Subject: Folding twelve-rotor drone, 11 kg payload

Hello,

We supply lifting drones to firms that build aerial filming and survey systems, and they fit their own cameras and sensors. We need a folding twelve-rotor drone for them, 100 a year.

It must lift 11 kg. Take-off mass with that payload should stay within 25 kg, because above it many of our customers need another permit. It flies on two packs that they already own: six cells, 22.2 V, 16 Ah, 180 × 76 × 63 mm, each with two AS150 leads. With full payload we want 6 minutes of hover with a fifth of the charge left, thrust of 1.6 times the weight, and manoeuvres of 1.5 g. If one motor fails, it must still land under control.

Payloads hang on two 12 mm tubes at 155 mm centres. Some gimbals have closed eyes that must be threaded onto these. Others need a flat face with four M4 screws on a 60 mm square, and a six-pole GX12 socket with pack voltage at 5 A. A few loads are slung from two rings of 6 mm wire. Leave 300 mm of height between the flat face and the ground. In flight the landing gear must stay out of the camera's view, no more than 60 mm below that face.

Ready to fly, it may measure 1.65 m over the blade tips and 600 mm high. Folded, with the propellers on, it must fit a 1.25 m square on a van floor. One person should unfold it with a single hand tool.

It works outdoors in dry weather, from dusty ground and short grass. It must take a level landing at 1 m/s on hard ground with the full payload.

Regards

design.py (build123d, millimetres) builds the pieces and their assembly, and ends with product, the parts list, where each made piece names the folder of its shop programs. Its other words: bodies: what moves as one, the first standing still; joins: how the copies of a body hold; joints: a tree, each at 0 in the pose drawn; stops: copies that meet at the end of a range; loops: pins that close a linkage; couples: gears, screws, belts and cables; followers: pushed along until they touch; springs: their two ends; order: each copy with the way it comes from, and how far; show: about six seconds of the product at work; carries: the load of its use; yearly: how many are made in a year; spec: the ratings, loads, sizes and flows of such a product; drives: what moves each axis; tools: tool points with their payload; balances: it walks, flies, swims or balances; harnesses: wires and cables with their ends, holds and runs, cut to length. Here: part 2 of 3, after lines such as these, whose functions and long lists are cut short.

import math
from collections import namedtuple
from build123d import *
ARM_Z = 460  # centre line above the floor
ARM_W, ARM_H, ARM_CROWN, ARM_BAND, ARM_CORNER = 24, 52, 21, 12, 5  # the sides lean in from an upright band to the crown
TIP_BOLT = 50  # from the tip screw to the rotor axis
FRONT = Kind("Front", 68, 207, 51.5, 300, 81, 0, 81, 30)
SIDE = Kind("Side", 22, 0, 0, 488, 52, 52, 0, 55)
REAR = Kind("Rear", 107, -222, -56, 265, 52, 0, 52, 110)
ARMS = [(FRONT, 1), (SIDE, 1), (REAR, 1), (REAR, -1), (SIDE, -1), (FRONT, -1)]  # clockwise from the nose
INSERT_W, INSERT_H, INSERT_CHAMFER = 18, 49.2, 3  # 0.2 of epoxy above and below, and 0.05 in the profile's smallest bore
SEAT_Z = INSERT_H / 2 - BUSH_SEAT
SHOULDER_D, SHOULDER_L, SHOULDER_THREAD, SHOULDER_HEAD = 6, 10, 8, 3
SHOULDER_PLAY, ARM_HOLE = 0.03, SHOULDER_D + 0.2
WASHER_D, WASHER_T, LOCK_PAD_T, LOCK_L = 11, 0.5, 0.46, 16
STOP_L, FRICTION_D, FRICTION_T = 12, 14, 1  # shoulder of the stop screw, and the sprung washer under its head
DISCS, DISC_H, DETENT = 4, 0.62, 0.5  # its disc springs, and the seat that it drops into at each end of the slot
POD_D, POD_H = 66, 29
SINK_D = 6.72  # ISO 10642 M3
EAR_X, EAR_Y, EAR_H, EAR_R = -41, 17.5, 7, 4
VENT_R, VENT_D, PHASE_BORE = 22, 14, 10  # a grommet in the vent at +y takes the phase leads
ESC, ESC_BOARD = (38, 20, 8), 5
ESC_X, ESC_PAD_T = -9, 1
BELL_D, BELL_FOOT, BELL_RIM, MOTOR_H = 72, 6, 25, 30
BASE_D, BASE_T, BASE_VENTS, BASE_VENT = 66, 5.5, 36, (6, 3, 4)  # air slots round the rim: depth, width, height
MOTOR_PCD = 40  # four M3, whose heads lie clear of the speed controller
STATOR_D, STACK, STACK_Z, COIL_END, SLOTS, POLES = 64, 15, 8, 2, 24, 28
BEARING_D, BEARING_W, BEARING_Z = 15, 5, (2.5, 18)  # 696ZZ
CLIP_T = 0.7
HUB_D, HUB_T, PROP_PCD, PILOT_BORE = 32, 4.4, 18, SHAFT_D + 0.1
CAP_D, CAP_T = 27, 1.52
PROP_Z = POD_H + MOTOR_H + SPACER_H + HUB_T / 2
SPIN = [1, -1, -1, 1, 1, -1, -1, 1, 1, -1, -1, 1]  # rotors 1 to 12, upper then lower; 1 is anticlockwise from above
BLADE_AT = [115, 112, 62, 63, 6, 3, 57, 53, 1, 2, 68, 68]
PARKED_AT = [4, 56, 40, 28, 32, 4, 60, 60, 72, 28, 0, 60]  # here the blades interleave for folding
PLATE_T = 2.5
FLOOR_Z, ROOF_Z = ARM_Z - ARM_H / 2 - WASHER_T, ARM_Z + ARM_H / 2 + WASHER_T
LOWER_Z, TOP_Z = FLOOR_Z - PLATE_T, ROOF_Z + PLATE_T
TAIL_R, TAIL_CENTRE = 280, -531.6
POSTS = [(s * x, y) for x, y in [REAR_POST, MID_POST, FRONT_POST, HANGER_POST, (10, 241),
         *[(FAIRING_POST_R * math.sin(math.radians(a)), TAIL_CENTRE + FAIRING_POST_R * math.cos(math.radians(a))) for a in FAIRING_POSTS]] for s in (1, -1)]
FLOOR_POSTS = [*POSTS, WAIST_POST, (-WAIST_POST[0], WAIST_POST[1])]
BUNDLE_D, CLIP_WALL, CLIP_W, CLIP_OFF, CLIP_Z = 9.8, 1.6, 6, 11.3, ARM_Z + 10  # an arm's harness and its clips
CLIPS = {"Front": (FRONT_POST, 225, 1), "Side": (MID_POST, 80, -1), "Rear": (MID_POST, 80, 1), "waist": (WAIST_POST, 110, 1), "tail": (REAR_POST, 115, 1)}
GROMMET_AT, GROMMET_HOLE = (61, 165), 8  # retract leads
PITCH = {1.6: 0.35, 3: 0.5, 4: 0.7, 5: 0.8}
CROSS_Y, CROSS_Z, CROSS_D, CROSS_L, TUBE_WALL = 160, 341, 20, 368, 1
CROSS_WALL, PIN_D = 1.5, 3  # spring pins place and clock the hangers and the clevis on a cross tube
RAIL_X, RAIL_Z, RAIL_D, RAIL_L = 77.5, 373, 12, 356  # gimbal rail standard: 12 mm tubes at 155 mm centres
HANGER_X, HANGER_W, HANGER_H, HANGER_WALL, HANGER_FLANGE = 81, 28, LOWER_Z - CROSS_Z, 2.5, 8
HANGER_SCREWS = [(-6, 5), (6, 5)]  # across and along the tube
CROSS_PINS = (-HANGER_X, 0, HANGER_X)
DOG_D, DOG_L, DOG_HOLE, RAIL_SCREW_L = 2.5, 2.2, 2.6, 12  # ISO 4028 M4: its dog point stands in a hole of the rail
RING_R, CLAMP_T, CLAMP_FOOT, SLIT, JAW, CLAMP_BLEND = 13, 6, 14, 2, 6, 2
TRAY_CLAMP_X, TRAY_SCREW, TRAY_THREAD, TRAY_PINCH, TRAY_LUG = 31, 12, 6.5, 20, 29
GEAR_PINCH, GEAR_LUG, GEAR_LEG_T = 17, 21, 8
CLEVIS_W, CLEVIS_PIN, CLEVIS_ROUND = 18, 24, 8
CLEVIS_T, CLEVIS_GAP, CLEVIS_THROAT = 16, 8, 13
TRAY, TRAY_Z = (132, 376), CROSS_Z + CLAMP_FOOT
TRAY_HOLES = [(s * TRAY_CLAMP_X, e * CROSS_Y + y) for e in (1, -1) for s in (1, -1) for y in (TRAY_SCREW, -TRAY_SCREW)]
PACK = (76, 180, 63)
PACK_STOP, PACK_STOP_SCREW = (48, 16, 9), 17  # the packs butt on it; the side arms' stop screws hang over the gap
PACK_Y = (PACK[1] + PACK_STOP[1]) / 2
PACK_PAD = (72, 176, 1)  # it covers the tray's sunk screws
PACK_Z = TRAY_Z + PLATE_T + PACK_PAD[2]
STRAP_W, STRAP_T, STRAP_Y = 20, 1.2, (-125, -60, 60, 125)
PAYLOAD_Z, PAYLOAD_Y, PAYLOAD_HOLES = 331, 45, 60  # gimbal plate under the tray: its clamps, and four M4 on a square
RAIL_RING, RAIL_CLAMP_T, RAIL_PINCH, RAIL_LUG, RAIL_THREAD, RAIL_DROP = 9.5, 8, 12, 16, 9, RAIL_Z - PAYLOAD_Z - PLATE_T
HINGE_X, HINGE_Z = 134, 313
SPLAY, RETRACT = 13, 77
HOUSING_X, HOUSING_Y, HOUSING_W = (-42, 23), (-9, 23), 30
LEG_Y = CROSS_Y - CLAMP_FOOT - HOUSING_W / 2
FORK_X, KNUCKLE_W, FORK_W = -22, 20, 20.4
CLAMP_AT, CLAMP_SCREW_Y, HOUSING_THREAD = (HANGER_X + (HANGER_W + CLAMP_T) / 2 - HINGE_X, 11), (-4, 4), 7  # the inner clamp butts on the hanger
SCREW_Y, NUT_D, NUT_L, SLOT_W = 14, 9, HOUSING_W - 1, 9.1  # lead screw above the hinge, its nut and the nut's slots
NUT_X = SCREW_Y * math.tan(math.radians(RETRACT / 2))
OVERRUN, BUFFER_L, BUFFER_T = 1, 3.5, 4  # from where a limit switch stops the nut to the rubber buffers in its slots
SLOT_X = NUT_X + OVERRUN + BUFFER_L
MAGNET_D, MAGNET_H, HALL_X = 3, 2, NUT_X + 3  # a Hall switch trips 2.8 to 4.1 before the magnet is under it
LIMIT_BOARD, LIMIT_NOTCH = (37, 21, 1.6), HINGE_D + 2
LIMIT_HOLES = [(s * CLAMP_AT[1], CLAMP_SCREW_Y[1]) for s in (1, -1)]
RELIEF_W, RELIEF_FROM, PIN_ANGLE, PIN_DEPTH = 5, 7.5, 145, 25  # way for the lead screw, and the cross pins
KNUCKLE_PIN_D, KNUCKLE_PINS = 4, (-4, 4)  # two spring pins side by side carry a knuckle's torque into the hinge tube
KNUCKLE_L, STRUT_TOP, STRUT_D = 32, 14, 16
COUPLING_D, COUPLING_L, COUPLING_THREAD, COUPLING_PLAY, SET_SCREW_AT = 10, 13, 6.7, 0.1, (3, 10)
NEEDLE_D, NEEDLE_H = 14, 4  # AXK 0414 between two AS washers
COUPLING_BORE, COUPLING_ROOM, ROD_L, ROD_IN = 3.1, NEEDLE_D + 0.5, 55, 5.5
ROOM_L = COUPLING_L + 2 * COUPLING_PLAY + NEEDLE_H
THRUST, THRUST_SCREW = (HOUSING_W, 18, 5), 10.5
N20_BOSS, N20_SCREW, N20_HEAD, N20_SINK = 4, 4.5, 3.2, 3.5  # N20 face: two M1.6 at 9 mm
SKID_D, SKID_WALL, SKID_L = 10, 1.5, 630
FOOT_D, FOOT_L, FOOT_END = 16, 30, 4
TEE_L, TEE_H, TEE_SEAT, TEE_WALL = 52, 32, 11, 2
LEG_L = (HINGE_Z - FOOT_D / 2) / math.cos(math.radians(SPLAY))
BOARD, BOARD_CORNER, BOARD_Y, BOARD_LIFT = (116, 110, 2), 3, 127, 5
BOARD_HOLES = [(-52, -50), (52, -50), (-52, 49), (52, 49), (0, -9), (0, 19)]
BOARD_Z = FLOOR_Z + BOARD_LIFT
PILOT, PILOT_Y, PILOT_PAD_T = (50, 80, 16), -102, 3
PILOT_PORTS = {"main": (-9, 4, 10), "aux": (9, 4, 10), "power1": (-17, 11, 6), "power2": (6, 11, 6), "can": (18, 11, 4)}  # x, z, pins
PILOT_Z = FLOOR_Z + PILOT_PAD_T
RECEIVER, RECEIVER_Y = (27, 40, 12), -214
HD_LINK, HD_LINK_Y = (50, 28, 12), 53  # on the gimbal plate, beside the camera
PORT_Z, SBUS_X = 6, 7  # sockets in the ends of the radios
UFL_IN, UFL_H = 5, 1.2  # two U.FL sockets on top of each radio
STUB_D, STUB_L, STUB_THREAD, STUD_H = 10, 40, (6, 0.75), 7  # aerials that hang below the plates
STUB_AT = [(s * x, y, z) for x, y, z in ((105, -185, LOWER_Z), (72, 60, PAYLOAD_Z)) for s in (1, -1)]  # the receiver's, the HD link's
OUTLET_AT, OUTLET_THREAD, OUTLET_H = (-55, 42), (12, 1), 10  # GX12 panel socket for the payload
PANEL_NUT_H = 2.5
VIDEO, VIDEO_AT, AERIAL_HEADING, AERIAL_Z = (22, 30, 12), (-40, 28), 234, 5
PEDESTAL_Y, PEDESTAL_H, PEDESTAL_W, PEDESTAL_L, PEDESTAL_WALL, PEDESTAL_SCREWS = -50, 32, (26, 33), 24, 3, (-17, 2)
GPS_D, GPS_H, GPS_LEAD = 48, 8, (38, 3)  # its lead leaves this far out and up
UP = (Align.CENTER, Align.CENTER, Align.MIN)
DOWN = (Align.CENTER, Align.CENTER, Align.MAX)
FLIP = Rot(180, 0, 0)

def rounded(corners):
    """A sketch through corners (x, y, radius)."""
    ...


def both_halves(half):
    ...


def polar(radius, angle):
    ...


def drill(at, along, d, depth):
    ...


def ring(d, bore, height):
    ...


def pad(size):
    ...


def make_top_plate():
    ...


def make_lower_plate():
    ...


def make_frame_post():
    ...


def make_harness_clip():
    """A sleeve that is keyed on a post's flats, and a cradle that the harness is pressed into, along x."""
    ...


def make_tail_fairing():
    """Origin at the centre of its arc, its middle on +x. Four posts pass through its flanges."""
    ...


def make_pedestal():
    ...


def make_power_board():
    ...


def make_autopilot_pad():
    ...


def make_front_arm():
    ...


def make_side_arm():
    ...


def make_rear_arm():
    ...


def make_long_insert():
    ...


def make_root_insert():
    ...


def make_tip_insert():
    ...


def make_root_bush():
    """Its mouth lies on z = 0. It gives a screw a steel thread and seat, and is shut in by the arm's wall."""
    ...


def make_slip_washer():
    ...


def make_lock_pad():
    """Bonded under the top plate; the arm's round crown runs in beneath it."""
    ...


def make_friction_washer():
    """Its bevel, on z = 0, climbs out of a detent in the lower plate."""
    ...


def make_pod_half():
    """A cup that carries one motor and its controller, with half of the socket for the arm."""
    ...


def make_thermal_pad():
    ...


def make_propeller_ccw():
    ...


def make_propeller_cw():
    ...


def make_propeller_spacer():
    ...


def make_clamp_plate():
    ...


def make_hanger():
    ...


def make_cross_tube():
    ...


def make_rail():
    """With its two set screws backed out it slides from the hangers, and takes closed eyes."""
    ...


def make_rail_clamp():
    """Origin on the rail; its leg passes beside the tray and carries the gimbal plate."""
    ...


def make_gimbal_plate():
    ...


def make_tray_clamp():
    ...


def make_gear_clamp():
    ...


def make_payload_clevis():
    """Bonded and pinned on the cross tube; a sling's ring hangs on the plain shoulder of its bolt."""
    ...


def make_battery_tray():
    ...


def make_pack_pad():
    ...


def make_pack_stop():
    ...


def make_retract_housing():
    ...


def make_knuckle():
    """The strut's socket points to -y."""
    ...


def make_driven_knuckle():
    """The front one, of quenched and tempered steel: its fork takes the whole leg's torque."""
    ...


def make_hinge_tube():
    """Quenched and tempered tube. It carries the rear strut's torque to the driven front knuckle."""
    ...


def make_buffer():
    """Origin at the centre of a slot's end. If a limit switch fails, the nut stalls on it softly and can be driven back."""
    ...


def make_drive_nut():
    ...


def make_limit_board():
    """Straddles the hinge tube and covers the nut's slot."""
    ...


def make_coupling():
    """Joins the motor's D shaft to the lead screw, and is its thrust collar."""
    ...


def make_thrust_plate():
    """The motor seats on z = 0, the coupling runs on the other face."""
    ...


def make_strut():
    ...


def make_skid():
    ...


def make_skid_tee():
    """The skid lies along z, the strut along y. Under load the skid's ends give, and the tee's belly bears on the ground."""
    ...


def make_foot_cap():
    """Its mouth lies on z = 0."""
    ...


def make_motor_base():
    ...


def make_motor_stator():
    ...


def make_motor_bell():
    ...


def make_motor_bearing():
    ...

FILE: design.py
def make_motor_circlip():
    with BuildPart() as clip:
        add(ring(11, 5, CLIP_T))
        with Locations((5, 0)):
            Box(10, 4, 2, mode=Mode.SUBTRACT)
    return clip.part


# ---- Bought: electrics
def case(size, corner, sockets=()):
    """A boxed unit standing on z = 0; sockets are (mouth, way in, pins) for JST GH plugs."""
    with BuildPart() as unit:
        with BuildSketch():
            RectangleRounded(size[0], size[1], corner)
        extrude(amount=size[2])
        chamfer(unit.edges().group_by(Axis.Z)[-1], 0.8)
        for mouth, way, pins in sockets:
            with Locations(Plane(origin=mouth, x_dir=(way[1], -way[0], 0), z_dir=way)):
                Box(1.25 * pins + 1.6, 4.5, 3.5, align=UP, mode=Mode.SUBTRACT)
    return unit.part


def make_autopilot():
    ports = [((x, PILOT[1] / 2, z), (0, -1, 0), pins) for x, z, pins in PILOT_PORTS.values()]
    return case(PILOT, 2, [*ports, ((-SBUS_X, -PILOT[1] / 2, PORT_Z), (0, 1, 0), 3)])


def aerial_sockets(size):
    with Locations(*[(s * (size[0] / 2 - UFL_IN), 0, size[2]) for s in (1, -1)]):
        Cylinder(1, UFL_H, align=UP)


def make_receiver():
    with BuildPart() as unit:
        add(case(RECEIVER, 2, [((SBUS_X, RECEIVER[1] / 2, PORT_Z), (0, -1, 0), 3)]))
        aerial_sockets(RECEIVER)
    return unit.part


def make_hd_link():
    with BuildPart() as unit:
        add(case(HD_LINK, 2, [((-HD_LINK[0] / 2, 0, PORT_Z), (1, 0, 0), 4)]))
        aerial_sockets(HD_LINK)
        with Locations((0, HD_LINK[1] / 2, PORT_Z)):
            Box(14, 18, 4.6, mode=Mode.SUBTRACT)  # HDMI type A socket for the camera's lead
    return unit.part


def make_stub_aerial():
    """A quarter-wave aerial, whose ground plane is the plate on z = 0."""
    with BuildPart() as aerial:
        with BuildSketch(Plane.XZ):
            stud, foot, tip = STUB_THREAD[0] / 2, STUB_D / 2, STUB_D / 2 - 1.5
            add(rounded([(0, -STUB_L, 0), (tip, -STUB_L, 2.5), (foot, -8, 0), (foot, 0, 0), (stud, 0, 0), (stud, STUD_H, 0), (0, STUD_H, 0)]))
        revolve()
    return aerial.part


def make_payload_socket():
    """Its flange bears under the plate, on z = 0."""
    with BuildPart() as socket:
        Cylinder(OUTLET_THREAD[0] / 2, OUTLET_H, align=UP)
        Cylinder(OUTLET_THREAD[0] / 2 + 1.5, 1.5, align=DOWN)
        Cylinder(OUTLET_THREAD[0] / 2, 6.5, align=DOWN)
        for x, y in [(0, 0), *(polar(3, angle) for angle in range(0, 360, 72))]:
            drill((x, y, -6.5), (0, 0, 1), 1.2, 6)  # contacts
    return socket.part


def make_video_transmitter():
    with BuildPart() as unit:
        add(case(VIDEO, 2, [((0, VIDEO[1] / 2, PORT_Z), (0, -1, 0), 3)]))
        with Locations((0, 0, VIDEO[2])):
            Cylinder(3, 1.5, align=UP)  # SMA socket
    return unit.part


def make_aerial():
    with BuildPart() as aerial:
        with BuildSketch():
            add(rounded([(-24, 0, 0), (90, 0, 0), (90, 4, 3), (30, 4, 0), (26, 2.2, 0), (-24, 2.2, 1.5)]))
        revolve(axis=Axis.X)
        with Locations((0, 0, 1.5 - AERIAL_Z)):
            Cylinder(4, 7, align=UP)  # SMA elbow
    return aerial.part


def make_gps():
    with BuildPart() as puck:
        Cylinder(GPS_D / 2, GPS_H, align=UP)
        fillet(puck.edges().group_by(Axis.Z)[-1], 3)
        with Locations(Plane((GPS_LEAD[0], 0, GPS_LEAD[1]), z_dir=(-1, 0, 0))):
            Cylinder(2.5, 18, align=UP)  # strain relief of its lead
    return puck.part


def make_speed_controller():
    with BuildPart() as esc:
        add(pad((ESC[0], ESC[1], ESC_BOARD)))  # heat spreader, transistors and board
        with Locations((0, 3, ESC_BOARD)):
            with GridLocations(9, 6, 3, 2):
                Box(7, 5, ESC[2] - 5, align=UP)  # capacitors and processor
    return esc.part


def make_pack():
    with BuildPart() as pack:
        Box(*PACK, align=UP)
        fillet(pack.edges(), 4)
    return pack.part


def make_strap():
    low, high, half = -PLATE_T - PACK_PAD[2], PACK[2], PACK[0] / 2
    with BuildPart() as strap:
        with BuildSketch(Plane.XZ):
            add(rounded(both_halves([(half + STRAP_T, low - STRAP_T, STRAP_T), (half + STRAP_T, high + STRAP_T, 4 + STRAP_T)])))
            add(rounded(both_halves([(half, low, 0), (half, high, 4)])), mode=Mode.SUBTRACT)
        extrude(amount=STRAP_W / 2, both=True)
    return strap.part


def grommet(hole, bore, panel, barb):
    """The panel lies from z = 0 upward; the barb is pushed through it."""
    rim, lip = hole / 2 + 1.5, 1.8
    with BuildPart() as piece:
        with BuildSketch(Plane.XZ):
            Polygon((bore / 2, -lip), (hole / 2 - 0.3, -lip), (hole / 2 + barb, 0), (hole / 2, 0), (hole / 2, panel), (rim, panel),
                    (rim - 0.7, panel + lip), (bore / 2, panel + lip), align=None)
        revolve()
    return piece.part


def make_retract_motor():
    """N20: the gearbox's face lies on z = 0, the motor at -z."""
    with BuildPart() as motor:
        Box(12, 10, 9, align=DOWN)
        Cylinder(N20_BOSS / 2, 0.8, align=UP)
        with BuildSketch(Plane.XY.offset(-9)):
            Circle(6)
            Rectangle(13, 10, mode=Mode.INTERSECT)
        extrude(amount=-15)
        with Locations((-4, 0, -24), (4, 0, -24)):
            Box(0.4, 1.8, 3, align=DOWN)  # terminals
        drill((0, 0, 0.8), (0, 0, -1), 3.06, 5.3)
        drill((0, 0, -1.6), (0, 0, -1), 6.8, 3)
        for x in (-N20_SCREW, N20_SCREW):
            drill((x, 0, 0), (0, 0, -1), 1.6, 2)
    return motor.part


def make_retract_motor_shaft():
    with BuildPart() as shaft:
        with Locations((0, 0, -4.5)):
            Cylinder(1.5, 14.5, align=UP)
            Cylinder(3.3, 2.8, align=UP)  # last gear
        with Locations((0, 2.5, 1)):
            Box(3, 3, 10, align=UP, mode=Mode.SUBTRACT)
    return shaft.part


# ---- Bought: fasteners
def screw(m, length, head, key):
    """head: its outline (radius, z), from the shank round to the top."""
    top = head[-1][1]
    with BuildPart() as piece:
        with BuildSketch(Plane.XZ):
            Polygon((0, -length), (0.38 * m, -length), (m / 2, 0.12 * m - length), *head, (0, top), align=None)
        revolve()
        with BuildSketch(Plane.XY.offset(top)):
            RegularPolygon(key / 2, 6, major_radius=False)
        extrude(amount=-0.4 * m, mode=Mode.SUBTRACT)
    return piece.part


def cap_screw(m, length):
    d, key = {1.6: (3, 1.5), 3: (5.5, 2.5)}[m]
    return screw(m, length, [(m / 2, 0), (d / 2, 0), (d / 2, 0.9 * m), (0.45 * d, m)], key)


def button_screw(m, length):
    return screw(m, length, [(m / 2, 0), (0.95 * m, 0), (0.95 * m, 0.08 * m), (0.75 * m, 0.35 * m), (0.42 * m, 0.55 * m)], {3: 2, 4: 2.5}[m])


def shouldered(length):
    """The shoulder seats on z = 0."""
    r, top = (SHOULDER_D - SHOULDER_PLAY) / 2, length + SHOULDER_HEAD
    return screw(5, SHOULDER_THREAD, [(2.5, 0), (r, 0), (r, length), (5, length), (5, top - 0.4), (4.6, top)], 3)


def make_shoulder_screw():
    return shouldered(SHOULDER_L)


def make_stop_screw():
    return shouldered(STOP_L)


def make_clevis_bolt():
    return shouldered(CLEVIS_T)


def make_lock_screw():
    """A low head on a captive conical washer."""
    return screw(5, LOCK_L, [(2.5, 0), (5, 0), (5, 0.8), (4.25, 1), (4.25, 4.1), (3.85, 4.5)], 3)


def make_rail_screw():
    """Its dog point begins on z = 0, and points down."""
    with BuildPart() as piece:
        with Locations((0, 0, RAIL_SCREW_L - DOG_L)):
            add(screw(4, RAIL_SCREW_L - DOG_L, [(2, 0)], 2))
        Cylinder(DOG_D / 2, DOG_L, align=DOWN)
    return piece.part


def make_disc_spring():
    """0.8 high when free. Four in series press with 130 N in a detent and 150 N outside it; they are drawn 0.2 into the head."""
    with BuildPart() as disc:
        with BuildSketch(Plane.XZ):
            Polygon((6.25, 0), (6.25, 0.35), (3.1, DISC_H), (3.1, DISC_H - 0.35), align=None)
        revolve()
    return disc.part


def make_magnet():
    with BuildPart() as magnet:
        Cylinder(MAGNET_D / 2, MAGNET_H, align=DOWN)
    return magnet.part


def make_wave_washer():
    """Bowed 1.2 high when free; drawn 0.1 into the head that presses it."""
    with BuildPart() as washer:
        with BuildSketch(Plane.XZ):
            with BuildLine():
                for z in (0, 0.3):
                    ThreePointArc((-6, z), (0, z + 0.6), (6, z))
                for x in (-6, 6):
                    Line((x, 0), (x, 0.3))
            make_face()
        extrude(amount=7, both=True)
        add(ring(11.9, 6.4, 1), mode=Mode.INTERSECT)
    return washer.part


def make_tube_plug():
    with BuildPart() as plug:
        Cylinder(CROSS_D / 2, 2, align=UP)
        fillet(plug.edges().group_by(Axis.Z)[-1], 1)
        Cylinder(CROSS_D / 2 - 3, 11, align=DOWN)
        with Locations((0, 0, -3), (0, 0, -6), (0, 0, -9)):
            Cylinder(CROSS_D / 2 - CROSS_WALL + 0.2, 0.8)  # the ribs bend in the tube
        Cylinder(CROSS_D / 2 - 4.5, 11, align=DOWN, mode=Mode.SUBTRACT)
    return plug.part


def hex_nut(m, flats, height, collar=0):
    with BuildPart() as nut:
        with BuildSketch():
            RegularPolygon(flats / 2, 6, major_radius=False)
        extrude(amount=height)
        if collar:
            Cylinder(flats / 2 - 0.25, collar, align=UP)
        Hole(m / 2)
    return nut.part


def make_lock_nut():
    return hex_nut(3, 5.5, 2.4, 4)


def make_clevis_nut():
    return hex_nut(5, 8, 4.7, 6.2)


def make_aerial_nut():
    return hex_nut(STUB_THREAD[0], 8, PANEL_NUT_H)


def make_socket_nut():
    return hex_nut(OUTLET_THREAD[0], 15, PANEL_NUT_H)


def make_thrust_bearing():
    with BuildPart() as bearing:
        add(ring(NEEDLE_D, 4.1, NEEDLE_H))
        with Locations((0, 0, 1)):
            add(ring(NEEDLE_D, NEEDLE_D - 0.6, NEEDLE_H - 2), mode=Mode.SUBTRACT)  # the cage between its washers
    return bearing.part


def make_lead_screw():
    with BuildPart() as rod:
        Cylinder(2, ROD_L, align=DOWN)
        chamfer(rod.edges().filter_by(GeomType.CIRCLE), 0.4)
    return rod.part


def slotted_pin(d, length):
    with BuildPart() as pin:
        Cylinder(d / 2, length)
        chamfer(pin.edges().filter_by(GeomType.CIRCLE), 0.1 * d)
        Hole(0.3 * d)
        with Locations((0, -d / 2, 0)):
            Box(0.12 * d, d, length, mode=Mode.SUBTRACT)
    return pin.part


def make_spring_pin():
    return slotted_pin(KNUCKLE_PIN_D, KNUCKLE_W)


def make_tube_pin():
    return slotted_pin(PIN_D, 2 * RING_R)


# ---- Places
SIDES = (1, -1)  # right, left; also front, rear
OVER = (Location(), FLIP)  # upper, lower
ARM_AT = [Pos(side * kind.x, kind.y, ARM_Z) * Rot(0, 0, 90 + side * (kind.heading - 90)) for kind, side in ARMS]
TUBE_AT = [at * OVER[side < 0] for at, (kind, side) in zip(ARM_AT, ARMS)]  # a left arm is a right one turned over
TIP_AT = [at * Pos(kind.length - TIP_BOLT, 0) * Rot(0, 180, 0) for at, (kind, side) in zip(TUBE_AT, ARMS)]
LOCK_AT = [at * Pos(kind.lock, 0) for at, (kind, side) in zip(ARM_AT, ARMS)]
STOP_AT = [at * FLIP for at in LOCK_AT]
DISC_Z = ARM_Z - LOWER_Z - DETENT + FRICTION_T
PIVOT_AT = [at * Pos(kind.pivot, 0) * turn for at, (kind, side) in zip(ARM_AT, ARMS) for turn in OVER]
BUSH_AT = [at * Pos(x, 0) * turn * Pos(0, 0, INSERT_H / 2) for at, (kind, side) in zip(ARM_AT, ARMS) for turn in OVER for x in (0, kind.bolts)]
POD_AT = [at * Pos(kind.length, 0) * turn for at, (kind, side) in zip(ARM_AT, ARMS) for turn in OVER]
ROTOR_AT = [Pos(at.position) * Rot(0, 0, angle) * OVER[r % 2] for r, (at, angle) in enumerate(zip(POD_AT, BLADE_AT))]
PROP_AT = [at * Pos(0, 0, PROP_Z) * OVER[r % 2] for r, at in enumerate(ROTOR_AT)]  # every blade's back faces up
CLIP_AT = [Pos(s * x, y, CLIP_Z) * Rot(0, 0, 90 + s * (heading - 90)) * OVER[s * beside < 0] for (x, y), heading, beside in CLIPS.values() for s in SIDES]
POST_TURN = {(s * x, y): 90 + s * (heading - 90) for (x, y), heading, beside in CLIPS.values() for s in SIDES}
RAIL_CLAMP_AT = [Plane((s * RAIL_X, e * PAYLOAD_Y, RAIL_Z), (s, 0, 0), (0, -s, 0)).location for s in SIDES for e in SIDES]
HANGER_AT = [Plane((s * HANGER_X, e * CROSS_Y, CROSS_Z), (0, s, 0), (s, 0, 0)).location for e in SIDES for s in SIDES]
HINGE_AT = [Plane((s * HINGE_X, 0, HINGE_Z), (s, 0, 0), (0, -s, 0)).location for s in SIDES]
HOUSING_AT = [Pos(0, e * LEG_Y) * at for at in HINGE_AT for e in SIDES]  # the front housings hold the drives
KNUCKLE_AT = [at * Rot(0, 0, SPLAY) for at in HOUSING_AT]
SKID_AT = [at * Rot(0, 0, SPLAY) * Pos(0, -LEG_L) for at in HINGE_AT]
DRIVE_AT = [at * Pos(HOUSING_X[0], SCREW_Y) * Rot(0, 90, 0) for at in HOUSING_AT[::2]]  # on the housing's end, z along the lead screw
LIMIT_AT = [at * Rot(0, 180 * k, 0) * Pos(0, 0, HOUSING_W / 2) for k, at in enumerate(HOUSING_AT[::2])]  # on the cheek that faces aft
BUFFER_AT = [at * Pos(0, SCREW_Y) * Rot(0, 0, end) * turn * Pos(SLOT_X, 0, (HOUSING_W + FORK_W) / 4 - BUFFER_T / 2)
             for at in HOUSING_AT[::2] for end in (0, 180) for turn in OVER]
NUT_AT = [at * Pos(NUT_X, SCREW_Y) * Rot(0, 180 * k, 0) for k, at in enumerate(HOUSING_AT[::2])]


def on_cross_tube(x, end):
    """A clamp's place: its own x points to the middle of the craft."""
    return Plane((x, end * CROSS_Y, CROSS_Z), (0, -end, 0), (-end, 0, 0)).location


CLEVIS_AT = [on_cross_tube(0, e) for e in SIDES]
TRAY_CLAMP_AT = [on_cross_tube(s * TRAY_CLAMP_X, e) for e in SIDES for s in SIDES]
GEAR_CLAMP_AT = [on_cross_tube(s * (HINGE_X + x), e) for s in SIDES for e in SIDES for x in CLAMP_AT]

if __name__ == "__main__":
    post, button_m3, button_m4, lock_nut = make_frame_post(), button_screw(3, 8), button_screw(4, 10), make_lock_nut()
    front_arm, side_arm, rear_arm = make_front_arm(), make_side_arm(), make_rear_arm()
    long_insert, root_insert, tip_insert = make_long_insert(), make_root_insert(), make_tip_insert()
    slip_washer, lock_pad, wave_washer, shoulder_screw = make_slip_washer(), make_lock_pad(), make_wave_washer(), make_shoulder_screw()
    stop_screw, friction_washer, disc_spring, lock_screw = make_stop_screw(), make_friction_washer(), make_disc_spring(), make_lock_screw()
    pod_half, thermal_pad, controller, pod_grommet = make_pod_half(), make_thermal_pad(), make_speed_controller(), grommet(VENT_D, PHASE_BORE, POD_H - ARM_H / 2, 0.6)
    base, stator, bell, bearing, circlip = make_motor_base(), make_motor_stator(), make_motor_bell(), make_motor_bearing(), make_motor_circlip()
    sunk_m3, cap_m3, prop_screw, board_screw = screw(3, 8, [(1.5, -1.86), (SINK_D / 2, 0)], 2), cap_screw(3, 12), button_screw(3, 25), button_screw(3, 16)
    prop_ccw, prop_cw, prop_spacer, clamp_plate = make_propeller_ccw(), make_propeller_cw(), make_propeller_spacer(), make_clamp_plate()
    hanger, cross_tube, rail, tray_clamp, gear_clamp = make_hanger(), make_cross_tube(), make_rail(), make_tray_clamp(), make_gear_clamp()
    clevis, clevis_bolt, pack_pad, pack, strap = make_payload_clevis(), make_clevis_bolt(), make_pack_pad(), make_pack(), make_strap()
    housing, knuckle, hinge_tube, spring_pin, drive_nut = make_retract_housing(), make_knuckle(), make_hinge_tube(), make_spring_pin(), make_drive_nut()
    thrust_plate, coupling, lead_screw, gear_motor = make_thrust_plate(), make_coupling(), make_lead_screw(), make_retract_motor()
    gear_shaft, limit_board, limit_screw, magnet = make_retract_motor_shaft(), make_limit_board(), button_screw(3, 6), make_magnet()
    thrust_screw, n20_screw, set_screw = cap_screw(3, 10), cap_screw(1.6, 3), screw(3, 3, [(1.5, 0)], 1.5)
    strut, tee, skid, foot_cap, tube_plug = make_strut(), make_skid_tee(), make_skid(), make_foot_cap(), make_tube_plug()
    board_spacer, plate_grommet, harness_clip = ring(6, 3.2, BOARD_LIFT), grommet(GROMMET_HOLE, 5, PLATE_T, 1), make_harness_clip()
    root_bush, tube_pin, rail_screw, rail_clamp, clevis_nut = make_root_bush(), make_tube_pin(), make_rail_screw(), make_rail_clamp(), make_clevis_nut()
    buffer, thrust_bearing, stub_aerial, aerial_nut = make_buffer(), make_thrust_bearing(), make_stub_aerial(), make_aerial_nut()
    driven_knuckle = make_driven_knuckle()
    assembly = Compound(children=[
        Pos(0, 0, LOWER_Z) * make_lower_plate(),  # Lower plate-1
        Pos(0, 0, ROOF_Z) * make_top_plate(),  # Top plate-1
        *[Pos(x, y, FLOOR_Z) * Rot(0, 0, POST_TURN.get((x, y), 0)) * post for x, y in FLOOR_POSTS],  # Frame post
        *[Pos(x, y, LOWER_Z) * FLIP * button_m3 for x, y in FLOOR_POSTS],  # Post screw
        *[Pos(x, y, TOP_Z) * button_m3 for x, y in POSTS],  # Post screw
        *[at * harness_clip for at in CLIP_AT],  # Harness clip
        Pos(0, TAIL_CENTRE, ARM_Z) * Rot(0, 0, 90) * make_tail_fairing(),  # Tail fairing-1
        *[TUBE_AT[a] * front_arm for a in (0, 5)],  # Front arm
        *[TUBE_AT[a] * side_arm for a in (1, 4)],  # Side arm
        *[TUBE_AT[a] * rear_arm for a in (2, 3)],  # Rear arm
        *[TUBE_AT[a] * long_insert for a in (0, 5)],  # Long insert
        *[at * root_insert for at in TUBE_AT[1:5]],  # Root insert
        *[at * tip_insert for at in TIP_AT],  # Tip insert
        *[at * root_bush for at in BUSH_AT],  # Root bush
        *[at * Pos(0, 0, ARM_H / 2) * slip_washer for at in PIVOT_AT + STOP_AT],  # Slip washer
        *[at * Pos(0, 0, TOP_Z - ARM_Z) * wave_washer for at in PIVOT_AT],  # Wave washer
        *[at * Pos(0, 0, SEAT_Z) * shoulder_screw for at in PIVOT_AT],  # Shoulder screw
        *[at * Pos(0, 0, ARM_Z - LOWER_Z - DETENT) * friction_washer for at in STOP_AT],  # Friction washer
        *[at * Pos(0, 0, DISC_Z + (n + 1 - n % 2) * DISC_H) * OVER[1 - n % 2] * disc_spring for at in STOP_AT for n in range(DISCS)],  # Disc spring
        *[at * Pos(0, 0, SEAT_Z) * stop_screw for at in STOP_AT],  # Stop screw
        *[at * Pos(0, 0, ARM_H / 2) * lock_pad for at in LOCK_AT],  # Lock pad
        *[at * Pos(0, 0, TOP_Z - ARM_Z) * lock_screw for at in LOCK_AT],  # Lock screw
        *[at * pod_half for at in POD_AT],  # Pod half
        *[at * Pos(EAR_X, EAR_Y, EAR_H) * cap_m3 for at in POD_AT],  # Ear screw
        *[at * Pos(-TIP_BOLT, 0, POD_H) * button_m4 for at in POD_AT],  # Tip screw
        *[at * Pos(0, VENT_R, ARM_H / 2) * pod_grommet for at in POD_AT],  # Pod grommet
        *[at * Pos(ESC_X, 0, ARM_H / 2) * FLIP * thermal_pad for at in POD_AT],  # Thermal pad
        *[at * Pos(ESC_X, 0, ARM_H / 2 - ESC_PAD_T) * FLIP * controller for at in POD_AT],  # Speed controller
        *[at * Pos(0, 0, POD_H) * base for at in POD_AT],  # Motor base
        *[at * Pos(0, 0, POD_H) * stator for at in POD_AT],  # Motor stator
        *[at * Pos(0, 0, POD_H + z) * bearing for at in POD_AT for z in BEARING_Z],  # Motor bearing

        *[at * Pos(*polar(MOTOR_PCD / 2, 45 + 90 * k), ARM_H / 2) * FLIP * sunk_m3 for at in POD_AT for k in range(4)],  # Motor screw
        *[at * Pos(0, 0, POD_H) * bell for at in ROTOR_AT],  # Motor bell
        *[at * Pos(0, 0, POD_H + BEARING_Z[0] - CLIP_T - 0.05) * circlip for at in ROTOR_AT],  # Motor circlip
        *[at * Pos(0, 0, POD_H + MOTOR_H) * prop_spacer for at in ROTOR_AT],  # Propeller spacer
        *[at * prop_ccw for at, spin in zip(PROP_AT, SPIN) if spin > 0],  # Propeller CCW
        *[at * prop_cw for at, spin in zip(PROP_AT, SPIN) if spin < 0],  # Propeller CW
        *[at * Pos(0, 0, PROP_Z + HUB_T / 2) * clamp_plate for at in ROTOR_AT],  # Clamp plate
        *[at * Pos(*polar(PROP_PCD / 2, 60 + 120 * k), PROP_Z + HUB_T / 2 + CAP_T) * prop_screw for at in ROTOR_AT for k in range(3)],  # Propeller screw
        *[at * hanger for at in HANGER_AT],  # Hanger
        *[at * Pos(across, HANGER_H + PLATE_T, along) * Rot(-90, 0, 0) * button_m4 for at in HANGER_AT for across, along in HANGER_SCREWS],  # Hanger screw
        *[at * cross_tube for at in CLEVIS_AT],  # Cross tube
        *[at * turn * Pos(0, 0, CROSS_L / 2) * tube_plug for at in CLEVIS_AT for turn in OVER],  # Tube plug
        *[Pos(s * RAIL_X, 0, RAIL_Z) * Rot(90, 0, 0) * rail for s in SIDES],  # Rail
        *[at * Pos(0, RAIL_Z - CROSS_Z, RAIL_X - HANGER_X + RAIL_D / 2) * rail_screw for at in HANGER_AT],  # Rail screw
        *[at * Pos(0, 0, z) * Rot(0, 90, 0) * tube_pin for at in CLEVIS_AT for z in CROSS_PINS],  # Tube pin
        *[at * clevis for at in CLEVIS_AT],  # Payload clevis
        *[at * Pos(CLEVIS_T / 2, -CLEVIS_PIN) * Rot(0, -90, 0) * clevis_bolt for at in CLEVIS_AT],  # Clevis bolt
        *[at * Pos(CLEVIS_T / 2, -CLEVIS_PIN) * Rot(0, 90, 0) * clevis_nut for at in CLEVIS_AT],  # Clevis nut
        *[at * rail_clamp for at in RAIL_CLAMP_AT],  # Rail clamp
        Pos(0, 0, PAYLOAD_Z) * make_gimbal_plate(),  # Gimbal plate-1
        *[at * Pos(0, PAYLOAD_Z - RAIL_Z) * Rot(90, 0, 0) * button_m4 for at in RAIL_CLAMP_AT],  # Plate screw
        *[at * tray_clamp for at in TRAY_CLAMP_AT],  # Tray clamp
        *[at * gear_clamp for at in GEAR_CLAMP_AT],  # Gear clamp
        *[at * Pos(-GEAR_PINCH, JAW) * Rot(-90, 0, 0) * cap_m3 for at in GEAR_CLAMP_AT],  # Pinch screw
        *[at * Pos(-JAW, -TRAY_PINCH) * Rot(0, -90, 0) * cap_m3 for at in TRAY_CLAMP_AT],  # Pinch screw
        *[at * Pos(JAW, RAIL_PINCH) * Rot(0, 90, 0) * cap_m3 for at in RAIL_CLAMP_AT],  # Pinch screw
        Pos(0, 0, TRAY_Z) * make_battery_tray(),  # Battery tray-1
        *[Pos(x, y, TRAY_Z + PLATE_T) * sunk_m3 for x, y in TRAY_HOLES],  # Tray screw
        *[Pos(0, e * PACK_Y, TRAY_Z + PLATE_T) * pack_pad for e in SIDES],  # Pack pad
        Pos(0, 0, TRAY_Z + PLATE_T) * make_pack_stop(),  # Pack stop-1
        *[Pos(s * PACK_STOP_SCREW, 0, TRAY_Z) * FLIP * board_screw for s in SIDES],  # Pack stop screw
        *[Pos(0, e * PACK_Y, PACK_Z) * pack for e in SIDES],  # Battery pack
        *[Pos(0, y, PACK_Z) * strap for y in STRAP_Y],  # Strap
        *[at * housing for at in HOUSING_AT],  # Retract housing
        *[at * Pos(CLAMP_FOOT - GEAR_LEG_T, HINGE_Z - CROSS_Z + y) * Rot(0, -90, 0) * cap_m3 for at in GEAR_CLAMP_AT for y in CLAMP_SCREW_Y],  # Housing screw
        *[at * driven_knuckle for at in KNUCKLE_AT[::2]],  # Driven knuckle
        *[at * knuckle for at in KNUCKLE_AT[1::2]],  # Knuckle
        *[at * Rot(0, 0, SPLAY + PIN_ANGLE) * hinge_tube for at in HINGE_AT],  # Hinge tube
        *[at * Pos(0, 0, z) * Rot(0, 0, PIN_ANGLE) * Rot(0, 90, 0) * spring_pin for at in KNUCKLE_AT for z in KNUCKLE_PINS],  # Spring pin
        *[at * Pos(0, (TEE_SEAT - LEG_L - STRUT_TOP) / 2) * Rot(90, 0, 0) * strut for at in KNUCKLE_AT],  # Strut
        *[at * Pos(0, -LEG_L) * tee for at in KNUCKLE_AT],  # Skid tee
        *[at * skid for at in SKID_AT],  # Skid
        *[at * turn * Pos(0, 0, SKID_L / 2 - FOOT_L + FOOT_END) * foot_cap for at in SKID_AT for turn in OVER],  # Foot cap
        *[at * drive_nut for at in NUT_AT],  # Drive nut
        *[at * Pos(0, 0, NUT_L / 2) * magnet for at in NUT_AT],  # Magnet
        *[at * buffer for at in BUFFER_AT],  # Buffer
        *[at * Pos(0, 0, ROOM_L - NEEDLE_H) * thrust_bearing for at in DRIVE_AT],  # Thrust bearing
        *[at * limit_board for at in LIMIT_AT],  # Limit board
        *[at * Pos(x, y, LIMIT_BOARD[2]) * limit_screw for at in LIMIT_AT for x, y in LIMIT_HOLES],  # Limit screw
        *[at * Pos(0, 0, -THRUST[2]) * thrust_plate for at in DRIVE_AT],  # Thrust plate
        *[at * Pos(s * THRUST_SCREW, 0, -THRUST[2]) * FLIP * thrust_screw for at in DRIVE_AT for s in SIDES],  # Thrust screw
        *[at * Pos(0, 0, -THRUST[2]) * gear_motor for at in DRIVE_AT],  # Retract motor
        *[at * Pos(0, 0, -THRUST[2]) * gear_shaft for at in DRIVE_AT],  # Retract motor shaft
        *[at * Pos(s * N20_SCREW, 0, -N20_SINK) * n20_screw for at in DRIVE_AT for s in SIDES],  # Gearbox screw
        *[at * Pos(0, 0, COUPLING_PLAY) * coupling for at in DRIVE_AT],  # Coupling
        *[at * Pos(0, tip + 3, COUPLING_PLAY + z) * Rot(-90, 0, 0) * set_screw for at in DRIVE_AT for tip, z in zip((1, 2), SET_SCREW_AT)],  # Set screw
        *[at * Pos(0, 0, COUPLING_PLAY + COUPLING_L - ROD_IN + ROD_L) * lead_screw for at in DRIVE_AT],  # Lead screw
        Pos(0, BOARD_Y, BOARD_Z) * make_power_board(),  # Power board-1
        *[Pos(x, BOARD_Y + y, FLOOR_Z) * board_spacer for x, y in BOARD_HOLES],  # Board spacer
        *[Pos(x, BOARD_Y + y, LOWER_Z) * FLIP * board_screw for x, y in BOARD_HOLES],  # Board screw
        *[Pos(x, BOARD_Y + y, BOARD_Z + BOARD[2]) * lock_nut for x, y in BOARD_HOLES],  # Lock nut
        *[Pos(s * GROMMET_AT[0], GROMMET_AT[1], LOWER_Z) * plate_grommet for s in SIDES],  # Plate grommet
        Pos(0, PILOT_Y, FLOOR_Z) * make_autopilot_pad(),  # Autopilot pad-1
        Pos(0, PILOT_Y, PILOT_Z) * make_autopilot(),  # Autopilot-1
        Pos(0, RECEIVER_Y, FLOOR_Z) * make_receiver(),  # Receiver-1
        Pos(0, HD_LINK_Y, PAYLOAD_Z + PLATE_T) * make_hd_link(),  # HD link-1
        *[Pos(at) * stub_aerial for at in STUB_AT],  # Stub aerial
        *[Pos(at) * Pos(0, 0, PLATE_T) * aerial_nut for at in STUB_AT],  # Aerial nut
        Pos(*OUTLET_AT, PAYLOAD_Z) * make_payload_socket(),  # Payload socket-1
        Pos(*OUTLET_AT, PAYLOAD_Z + PLATE_T) * make_socket_nut(),  # Socket nut-1
        Pos(0, PEDESTAL_Y, TOP_Z) * make_pedestal(),  # Pedestal-1
        *[Pos(0, PEDESTAL_Y + y, TOP_Z + PEDESTAL_WALL) * cap_m3 for y in PEDESTAL_SCREWS],  # Pedestal screw
        *[Pos(0, PEDESTAL_Y + y, ROOF_Z) * FLIP * lock_nut for y in PEDESTAL_SCREWS],  # Lock nut
        *[Pos(s * PACK_STOP_SCREW, 0, TRAY_Z + PLATE_T + PACK_STOP[2]) * lock_nut for s in SIDES],  # Lock nut
        Pos(0, PEDESTAL_Y, TOP_Z + PEDESTAL_H) * make_gps(),  # GPS-1
        Pos(*VIDEO_AT, TOP_Z) * make_video_transmitter(),  # Video transmitter-1
        Pos(*VIDEO_AT, TOP_Z + VIDEO[2] + AERIAL_Z) * Rot(0, 0, AERIAL_HEADING) * make_aerial(),  # Aerial-1
    ])


# ---- The product
def point(place, x=0, y=0, z=0):
    return [round(v, 3) for v in (place * Pos(x, y, z)).position]


def way(place, x=0, y=0, z=0):
    return [round(v, 5) for v in ((place * Pos(x, y, z)).position - place.position).normalized()]


def some(piece, count, batch=0):
    """The names of one batch of a piece's copies."""
    return [f"{piece}-{batch * count + k + 1}" for k in range(count)]


def one(piece, index):
    return f"{piece}-{index + 1}"


def put(copies, source, travel):
    return {"put": [copies] if isinstance(copies, str) else copies, "from": list(source), "travel": travel}


def made(name, material, finish):
    return {name: {"folder": name.lower().replace(" ", "_"), "material": material, "finish": finish}}


def unit(name, material, finish, grams, **more):
    return {"bought": name, "material": material, "finish": finish, "grams": grams, **more}


def black(standard):
    return {"bought": standard, "finish": "blackened steel"}


def locked(standard, finish="blackened steel"):
    return {"bought": f"{standard} with locking patch", "finish": finish}


def thread(size, start, end, male=False):
    m, pitch = size if isinstance(size, tuple) else (size, PITCH[size])
    return {"male": male, "d": m, "pitch": pitch, "from": list(start), "to": list(end)}


def shoulder_unit(length, grams, patch=""):
    return unit(f"low-head shoulder screw {SHOULDER_D} x {length}, M5, 12.9{patch}", "alloy steel 12.9", "blackened steel", grams,
                threads=[thread(5, (0, 0, 0), (0, 0, -SHOULDER_THREAD), male=True)])


ABOVE, BELOW = (0, 0, 1), (0, 0, -1)
HAND = {1: "right", -1: "left"}
ARM_NAME = [f"{kind.name.lower()} {HAND[side]}" for kind, side in ARMS]
ARM_TUBE = [one(f"{kind.name} arm", side < 0) for kind, side in ARMS]
ARM_INSERT = ["Long insert-1", *some("Root insert", 4), "Long insert-2"]
STOP_WASHER = some("Slip washer", 6, 2)
ROTOR = [f"rotor {r + 1}" for r in range(12)]
PROPELLER = [one("Propeller CCW" if spin > 0 else "Propeller CW", r // 2) for r, spin in enumerate(SPIN)]
KNUCKLE = [one("Knuckle" if n % 2 else "Driven knuckle", n // 2) for n in range(4)]
PARK = {name: spin * (parked - drawn) % 120 for name, spin, parked, drawn in zip(ROTOR, SPIN, PARKED_AT, BLADE_AT)}
LOCK_OUT = 21 * 360  # the lock screw's tip is then above the top plate
AL_6061, AL_7075, BLACK = "aluminium 6061-T6", "aluminium 7075-T6", "black anodised"
MOTOR = "brushless outrunner motor 6415, 390 KV, 25 V, 49 A continuous, 80 A peak, shaft 6"
GEAR_MOTOR = "micro metal gear motor N20 high power, 12 V, 450 rpm, 0.025 N m"
CARBON_PROP = "three-blade carbon propeller 18 x 8 inch, balanced, bore 6, M3 on an 18 circle"
VIDEO_SET = "5.8 GHz video transmitter 700 mW, 12 V 4 W, with aerial"

pieces = {
    **made("Lower plate", AL_7075, BLACK), **made("Top plate", AL_7075, "grey anodised"), **made("Battery tray", AL_7075, "grey anodised"),
    **made("Front arm", "aluminium 6063-T6", BLACK), **made("Side arm", "aluminium 6063-T6", BLACK), **made("Rear arm", "aluminium 6063-T6", BLACK),
    **made("Cross tube", AL_7075, BLACK), **made("Rail", AL_7075, BLACK), **made("Strut", AL_7075, BLACK), **made("Skid", AL_7075, BLACK),
    **made("Gimbal plate", AL_7075, BLACK), **made("Rail clamp", AL_7075, BLACK), **made("Root bush", "alloy steel 42CrMo4", "zinc steel"),
    **made("Frame post", AL_6061, BLACK), **made("Long insert", AL_6061, BLACK), **made("Root insert", AL_6061, BLACK), **made("Tip insert", AL_6061, BLACK),
    **made("Pod half", AL_7075, BLACK), **made("Propeller spacer", AL_6061, BLACK), **made("Clamp plate", AL_6061, "grey anodised"),
    **made("Hanger", AL_6061, BLACK), **made("Payload clevis", AL_7075, BLACK), **made("Tray clamp", AL_7075, BLACK), **made("Gear clamp", AL_7075, BLACK),
    **made("Retract housing", AL_7075, BLACK), **made("Knuckle", AL_7075, BLACK), **made("Hinge tube", "alloy steel 42CrMo4", "nickel"),
    **made("Driven knuckle", "alloy steel 42CrMo4", "nickel"),
    **made("Drive nut", "phosphor bronze", "bronze"), **made("Thrust plate", "phosphor bronze", "bronze"),
    **made("Coupling", "stainless steel 303", "stainless steel"),
    **made("Tail fairing", "aluminium 6063-T6", BLACK), **made("Pedestal", "PETG", "black plastic"), **made("Skid tee", "PA6-GF30", "black plastic"),
    **made("Harness clip", "PETG", "black plastic"), **made("Pack stop", "PETG", "black plastic"),
    **made("Slip washer", "PET", "black plastic"), **made("Lock pad", "stainless steel 304", "stainless steel"),
    **made("Buffer", "rubber NBR", "black rubber"),
    **made("Thermal pad", "silicone", "grey rubber"), **made("Pack pad", "foam", "black foam"), **made("Autopilot pad", "foam", "black foam"),
    **made("Friction washer", "phosphor bronze", "bronze"), **made("Power board", "FR4", "black plastic"), **made("Limit board", "FR4", "black plastic"),
    **{f"Propeller {hand}": unit(f"{CARBON_PROP}, {hand}", "carbon fibre", "#26282a plastic", 58) for hand in ("CCW", "CW")},
    "Foot cap": unit("rubber end cap for a 10 tube, 16 x 30", "rubber EPDM", "light grey rubber", 4),
    "Motor base": unit(MOTOR, "aluminium 7075", BLACK, 32,
                       threads=[thread(3, (*polar(MOTOR_PCD / 2, a), 0), (*polar(MOTOR_PCD / 2, a), BASE_T)) for a in range(45, 360, 90)]),
    "Motor stator": unit(MOTOR, "copper on silicon steel", "copper", 186),
    "Motor bell": unit(MOTOR, "aluminium and steel", BLACK, 115,
                       threads=[thread(3, (*polar(PROP_PCD / 2, a), MOTOR_H), (*polar(PROP_PCD / 2, a), MOTOR_H - 6)) for a in range(60, 360, 120)]),
    "Motor bearing": unit(MOTOR, "bearing steel", "steel", 3.8),
    "Motor circlip": unit(MOTOR, "spring steel", "blackened steel", 0.3),
    "Speed controller": unit("brushless speed controller 80 A, 6S 25 V, with current limit, opto-isolated throttle, 4 mm phase sockets",
                             "FR4 and aluminium", "dark blue plastic", 28),
    "Battery pack": unit("lithium polymer pack 6S 22.2 V 16 Ah 25C, with protection board, thermistor and two AS150 leads",
                         "lithium polymer", "#55585a plastic", 1950),
    "Autopilot": unit("autopilot with gyros, accelerometers and barometer, 16 outputs, 5 V 2.5 W", "ABS", "dark grey plastic", 60),
    "Receiver": unit("radio receiver 14 channels, S.BUS, 5 V 0.4 W", "ABS", "black plastic", 14),
    "HD link": unit("HD video and telemetry link, air unit with HDMI input, 12 V 6 W", "aluminium", BLACK, 40),
    "Stub aerial": unit("stub aerial 2.4 GHz, bulkhead stud M6 x 0.75, with U.FL lead", "ABS", "black plastic", 5,
                        threads=[thread(STUB_THREAD, (0, 0, 0), (0, 0, STUD_H), male=True)]),
    "Aerial nut": unit("panel nut M6 x 0.75", "brass", "nickel", 0.6, threads=[thread(STUB_THREAD, (0, 0, 0), (0, 0, PANEL_NUT_H))]),
    "Payload socket": unit("panel socket GX12, 6 poles, 5 A", "zinc", "nickel", 6, threads=[thread(OUTLET_THREAD, (0, 0, 0), (0, 0, OUTLET_H), male=True)]),
    "Socket nut": unit("panel nut M12 x 1", "brass", "nickel", 1.7, threads=[thread(OUTLET_THREAD, (0, 0, 0), (0, 0, PANEL_NUT_H))]),
    "Thrust bearing": unit("needle thrust bearing AXK 0414 with two AS 0414 washers, 8 kN static", "bearing steel", "steel", 2.9),
    "GPS": unit("GNSS receiver with compass and safety switch, CAN, 5 V 0.6 W, with lead", "ABS", "grey plastic", 30),
    "Video transmitter": unit(VIDEO_SET, "aluminium", "grey anodised", 20),
    "Aerial": unit(VIDEO_SET, "ABS", "light grey plastic", 8),
    "Retract motor": unit(GEAR_MOTOR, "steel", "zinc steel", 8.5, threads=[thread(1.6, (s * N20_SCREW, 0, 0), (s * N20_SCREW, 0, -2)) for s in SIDES]),
    "Retract motor shaft": unit(GEAR_MOTOR, "steel", "steel", 1.5),
    "Strap": unit("hook-and-loop battery strap 20 x 350", "fabric", "black fabric", 6),
    "Pod grommet": unit("rubber grommet for a 14 hole, bore 10, panel 3", "rubber", "black rubber", 1),
    "Plate grommet": unit("rubber grommet for an 8 hole, bore 5, panel 2.5", "rubber", "black rubber", 0.4),
    "Board spacer": unit("round spacer M3 x 5, bore 3.2, outside 6, nylon", "pa6", "natural white nylon", 0.115),
    # 4 N m puts 490 MPa on a bush's seat, which bears 750; 137 N at a side pod bends a pivot's shoulder with 210 MPa
    "Shoulder screw": shoulder_unit(SHOULDER_L, 5.1, ", with locking patch"), "Stop screw": shoulder_unit(STOP_L, 5.6, ", with locking patch"),
    "Clevis bolt": shoulder_unit(CLEVIS_T, 6.4), "Clevis nut": {"bought": "ISO7040 M5"},
    "Lock screw": unit(f"low-head socket screw M5 x {LOCK_L}, 10.9, with captive conical spring washer", "alloy steel 10.9", "blackened steel", 4.4,
                       threads=[thread(5, (0, 0, -4), (0, 0, -LOCK_L), male=True)]),  # its shank is plain in the top plate
    "Rail screw": unit(f"dog-point set screw ISO 4028 M4 x {RAIL_SCREW_L}, with locking patch", "alloy steel 45H", "blackened steel", 0.9,
                       threads=[thread(4, (0, 0, RAIL_SCREW_L - DOG_L), (0, 0, 0), male=True)]),
    "Tube pin": unit("slotted spring pin ISO 8752 3 x 26, heavy duty, 6.32 kN", "spring steel", "blackened steel", 0.86, flexible=True),
    "Disc spring": unit("disc spring DIN 2093 C, 12.5 x 6.2 x 0.35, 151 N", "spring steel", "blackened steel", 0.25, flexible=True),
    "Magnet": unit("disc magnet 3 x 2, neodymium N42", "neodymium", "nickel", 0.11),
    "Spring pin": unit("slotted spring pin ISO 8752 4 x 20, heavy duty, 11.24 kN", "spring steel", "oiled spring steel", 1.172, flexible=True),
    "Wave washer": unit("bowed preload spring washer 6.4 x 11.9 x 0.3, free height 1.2, 35 N at 0.7", "spring steel", "blackened steel", 0.2, flexible=True),
    "Tube plug": unit("ribbed plug for a round tube 20 x 1.5", "LDPE", "black plastic", 1.5, flexible=True),
    "Post screw": locked("ISO7380 M3x8", "zinc steel"), "Tray screw": locked("ISO10642 M3x8"),
    "Ear screw": locked("ISO4762 M3x12"), "Tip screw": locked("ISO7380 M4x10"), "Motor screw": locked("ISO10642 M3x8"),
    "Propeller screw": locked("ISO7380 M3x25"), "Plate screw": locked("ISO7380 M4x10"), "Pack stop screw": black("ISO7380 M3x16"),
    "Pinch screw": black("ISO4762 M3x12"),  # runs free, with liquid threadlocker: 0.3 N m gives 500 N, and a clamp holds 470 N along its tube
    "Hanger screw": locked("ISO7380 M4x10"), "Housing screw": locked("ISO4762 M3x12"), "Limit screw": locked("ISO7380 M3x6"),
    "Thrust screw": locked("ISO4762 M3x10"), "Gearbox screw": locked("ISO4762 M1.6x3"), "Set screw": locked("ISO4026 M3x3"),
    "Lead screw": {"bought": f"ROD M4x{ROD_L} class 12.9"},
    "Board screw": black("ISO7380 M3x16"), "Pedestal screw": {"bought": "ISO4762 M3x12"}, "Lock nut": {"bought": "ISO10511 M3"},
}

bodies, joints, stops, drives, loops, couples, followers, springs = {"frame": ["Lower plate-1"]}, [], [], [], [], [], [], []
joins = [["Autopilot pad-1", "Lower plate-1", "glue"], ["Autopilot-1", "Autopilot pad-1", "glue"], ["Receiver-1", "Lower plate-1", "glue"],
         ["HD link-1", "Gimbal plate-1", "glue"], ["GPS-1", "Pedestal-1", "glue"], ["Video transmitter-1", "Top plate-1", "glue"],
         *[[name, "Battery tray-1", "glue"] for name in some("Pack pad", 2)], *[[name, "Top plate-1", "glue"] for name in some("Lock pad", 6)],
         *[[one("Harness clip", 2 * k + n), one("Frame post", FLOOR_POSTS.index(post) + n), "glue"]
           for k, (post, _, _) in enumerate(CLIPS.values()) for n in (0, 1)],
         *[[name, "Lower plate-1", "snap"] for name in some("Plate grommet", 2)],
         *[[one("Strap", k), held, "tie"] for k in range(4) for held in ("Battery tray-1", one("Battery pack", k < 2))],
         *[[one("Hanger", k), one("Cross tube", k // 2), "glue"] for k in range(4)],
         *[[one("Tube pin", k), one("Cross tube", k // 3), "press"] for k in range(6)],
         *[[one("Rail clamp", k), one("Rail", k // 2), "clamp"] for k in range(4)],
         *[[one("Tube plug", k), one("Cross tube", k // 2), "press"] for k in range(4)],
         *[[one("Payload clevis", k), one("Cross tube", k), "glue"] for k in range(2)],
         *[[one("Tray clamp", k), one("Cross tube", k // 2), "clamp"] for k in range(4)],
         *[[one("Gear clamp", k), one("Cross tube", k // 2 % 2), "clamp"] for k in range(8)]]

UNLOCKED = {f"{name} lock": LOCK_OUT for name in ARM_NAME}


def folded(*kinds):
    return {f"{name} fold": kind.fold for name, (kind, side) in zip(ARM_NAME, ARMS) if kind in kinds}


# The arms fold toward the nose: the front pair first, then the side pair, then the rear pair.
# The propellers stay on, and that ends a side arm's fold at 55 degrees; at 90 it would cross the front arm.
# Spread or folded, an arm's greased friction washer drops into a detent that holds 9 to 12 N m, or 21 to 28 N at a side pod;
# a side arm's weight turns it with 5.1 N m at most. In flight the detent backs up the lock screw.
# An insert is bonded in a jig that centres it by its bushes. The slip washers are self-adhesive.
for a, (name, (kind, side)) in enumerate(zip(ARM_NAME, ARMS)):
    counts = {"Tip insert": 1, "Slip washer": 2, "Wave washer": 2, "Shoulder screw": 2, "Root bush": 4, "Stop screw": 1,
              "Pod half": 2, "Ear screw": 2, "Tip screw": 2, "Pod grommet": 2,
              "Thermal pad": 2, "Speed controller": 2, "Motor base": 2, "Motor stator": 2, "Motor bearing": 4, "Motor screw": 8}
    bodies[f"{name} arm"] = [ARM_TUBE[a], ARM_INSERT[a], STOP_WASHER[a], *[copy for piece, count in counts.items() for copy in some(piece, count, a)]]
    bodies[f"{name} lock screw"] = [one("Lock screw", a)]
    bodies[f"{name} washer"] = [one("Friction washer", a)]
    joins += [[copy, ARM_TUBE[a], "glue"] for copy in (ARM_INSERT[a], one("Tip insert", a), STOP_WASHER[a], *some("Slip washer", 2, a))]
    joins += [[copy, ARM_INSERT[a], "glue"] for copy in some("Root bush", 4, a)]
    before = {FRONT: (), SIDE: (FRONT,), REAR: (FRONT, SIDE)}[kind]
    joints += [{"name": f"{name} fold", "type": "hinge", "on": "frame", "moves": f"{name} arm", "at": point(ARM_AT[a], kind.pivot),
                "axis": [0, 0, side], "range": [0, kind.fold],
                "after": {**UNLOCKED, **PARK, **folded(*before)}, "holds_by": [one("Friction washer", a), "Lower plate-1"]},
               {"name": f"{name} lock", "type": "screw", "on": f"{name} arm", "moves": f"{name} lock screw",
                "at": point(LOCK_AT[a]), "axis": [0, 0, 1], "pitch": PITCH[5],
                "range": [0, LOCK_OUT], "comes_out": True},
               {"name": f"{name} detent", "type": "slide", "on": f"{name} arm", "moves": f"{name} washer",
                "at": point(STOP_AT[a], z=ARM_Z - LOWER_Z), "axis": list(BELOW), "range": [0, DETENT]}]
    followers += [{"joint": f"{name} detent", "between": [one("Friction washer", a), "Lower plate-1"], "toward": -1}]
    springs += [{"copy": copy, "from": [f"{name} washer", point(STOP_AT[a], z=DISC_Z)], "to": [f"{name} arm", point(STOP_AT[a], z=DISC_Z + DISCS * DISC_H)]}
                for copy in some("Disc spring", DISCS, a)]
    stops += [{"joint": f"{name} fold", "at": angle, "between": [one("Stop screw", a), "Lower plate-1"]} for angle in (0, kind.fold)]

# Rotors: rated at the motor's continuous current; peak and speed are those at the controllers' limit of 60 A.
# Each controller is bonded by RTV silicone through its pad to the pod, which takes its heat into the downwash.
for r, name in enumerate(ROTOR):
    bodies[f"propeller {r + 1}"] = [one("Motor bell", r), one("Motor circlip", r), one("Propeller spacer", r),
                                    PROPELLER[r], one("Clamp plate", r), *some("Propeller screw", 3, r)]
    joins += [[one("Thermal pad", r), one("Pod half", r), "glue"], [one("Speed controller", r), one("Thermal pad", r), "glue"],
              [one("Pod grommet", r), one("Pod half", r), "snap"]]
    joints += [{"name": name, "type": "hinge", "on": f"{ARM_NAME[r // 2]} arm", "moves": f"propeller {r + 1}",
                "at": point(POD_AT[r], z=POD_H + STACK_Z), "axis": [0, 0, SPIN[r]]}]
    drives += [{"joint": name, "by": [one("Motor base", r), one("Motor bell", r)], "rated": 1.2, "peak": 1.45, "speed": 36000}]

# Retracts: motor, coupling, greased self-locking lead screw, barrel nut, forked knuckle; 32 turns and 5 seconds a stroke.
# The limit board cuts the motor at 0 and at RETRACT; the ranges go on to the buffers. The torques are the least, those at mid-stroke.
# Lifting pulls the coupling onto the needle bearing, and landing pushes it onto the bronze plate.
# Lead screw, fork, pins, hinge tube and cross tube are sized for a touchdown at 1 m/s and 28 kg.
BEYOND = math.degrees(math.atan((NUT_X + OVERRUN) / SCREW_Y)) - RETRACT / 2
NUT_RANGE = [-OVERRUN, 2 * NUT_X + OVERRUN]
for k, s in enumerate(SIDES):
    hand, front = HAND[s], HOUSING_AT[2 * k]
    bodies[f"{hand} leg"] = [one("Hinge tube", k), one("Skid", k), *some("Spring pin", 4, k),
                             *KNUCKLE[2 * k:2 * k + 2], *[copy for piece in ("Strut", "Skid tee", "Foot cap") for copy in some(piece, 2, k)]]
    bodies[f"{hand} nut"] = [one("Drive nut", k), one("Magnet", k)]
    bodies[f"{hand} spindle"] = [one("Retract motor shaft", k), one("Coupling", k), one("Lead screw", k), *some("Set screw", 2, k)]
    joins += [[one("Magnet", k), one("Drive nut", k), "glue"], *[[copy, one("Retract housing", 2 * k), "glue"] for copy in some("Buffer", 4, k)],
              [one("Lead screw", k), one("Coupling", k), "glue"]]
    for n in (2 * k, 2 * k + 1):
        joins += [[one("Strut", n), KNUCKLE[n], "glue"], [one("Strut", n), one("Skid tee", n), "glue"], [one("Skid tee", n), one("Skid", k), "glue"],
                  [one("Foot cap", n), one("Skid", k), "glue"], *[[pin, KNUCKLE[n], "press"] for pin in some("Spring pin", 2, n)]]
    joints += [{"name": f"{hand} retract", "type": "hinge", "on": "frame", "moves": f"{hand} leg", "at": point(front),
                "axis": way(front, z=1), "range": [-BEYOND, RETRACT + BEYOND], "lifted": True},
               {"name": f"{hand} nut travel", "type": "slide", "on": "frame", "moves": f"{hand} nut",
                "at": point(front, NUT_X, SCREW_Y), "axis": [-s, 0, 0], "range": NUT_RANGE, "lifted": True},
               {"name": f"{hand} lead screw", "type": "hinge", "on": "frame", "moves": f"{hand} spindle", "at": point(DRIVE_AT[k]), "axis": [s, 0, 0]}]
    loops += [{"between": [f"{hand} leg", f"{hand} nut"], "type": "slot", "at": point(front, NUT_X, SCREW_Y),
               "axis": way(front, z=1), "along": way(front, NUT_X, SCREW_Y)}]
    couples += [{"follows": f"{hand} lead screw", "drive": f"{hand} nut travel", "ratio": 360 / PITCH[4],
                 "between": [one("Lead screw", k), one("Drive nut", k)]}]
    stops += [{"joint": f"{hand} nut travel", "at": travel, "between": [one("Drive nut", k), one("Buffer", 4 * k + 2 * n)]} for n, travel in enumerate(NUT_RANGE)]
    drives += [{"joint": f"{hand} retract", "by": [one("Retract motor", k), one("Retract motor shaft", k)], "rated": 0.5, "peak": 1.3, "speed": 16}]


# ---- Order of assembly
def pod_steps(r):
    out, inward = way(POD_AT[r], z=1), way(POD_AT[r], z=-1)
    motor = [one("Motor base", r), one("Motor stator", r), *some("Motor bearing", 2, r), one("Motor bell", r), one("Motor circlip", r)]
    return [{"group": f"pod {r + 1}",
             "steps": [{"put": [one("Pod half", r)]}, put(one("Pod grommet", r), out, 10), put(motor, out, 20), put(some("Motor screw", 4, r), inward, 40),
                                                put(one("Thermal pad", r), inward, 35), put(one("Speed controller", r), inward, 35)]},
            put(f"@pod {r + 1}", out, 40), put(one("Tip screw", r), out, 15)]


def on_screw(copy, washers, source):
    """The washers are stacked on the upturned screw, and go in with it."""
    tip = [-v for v in source]
    return [{"group": copy.lower(), "steps": [{"put": [copy]}, *[put(washer, tip, 25) for washer in washers]]}, put(f"@{copy.lower()}", source, 25)]


def pivot_steps(n):
    return on_screw(one("Shoulder screw", n), [one("Wave washer", n)], (ABOVE, BELOW)[n % 2])
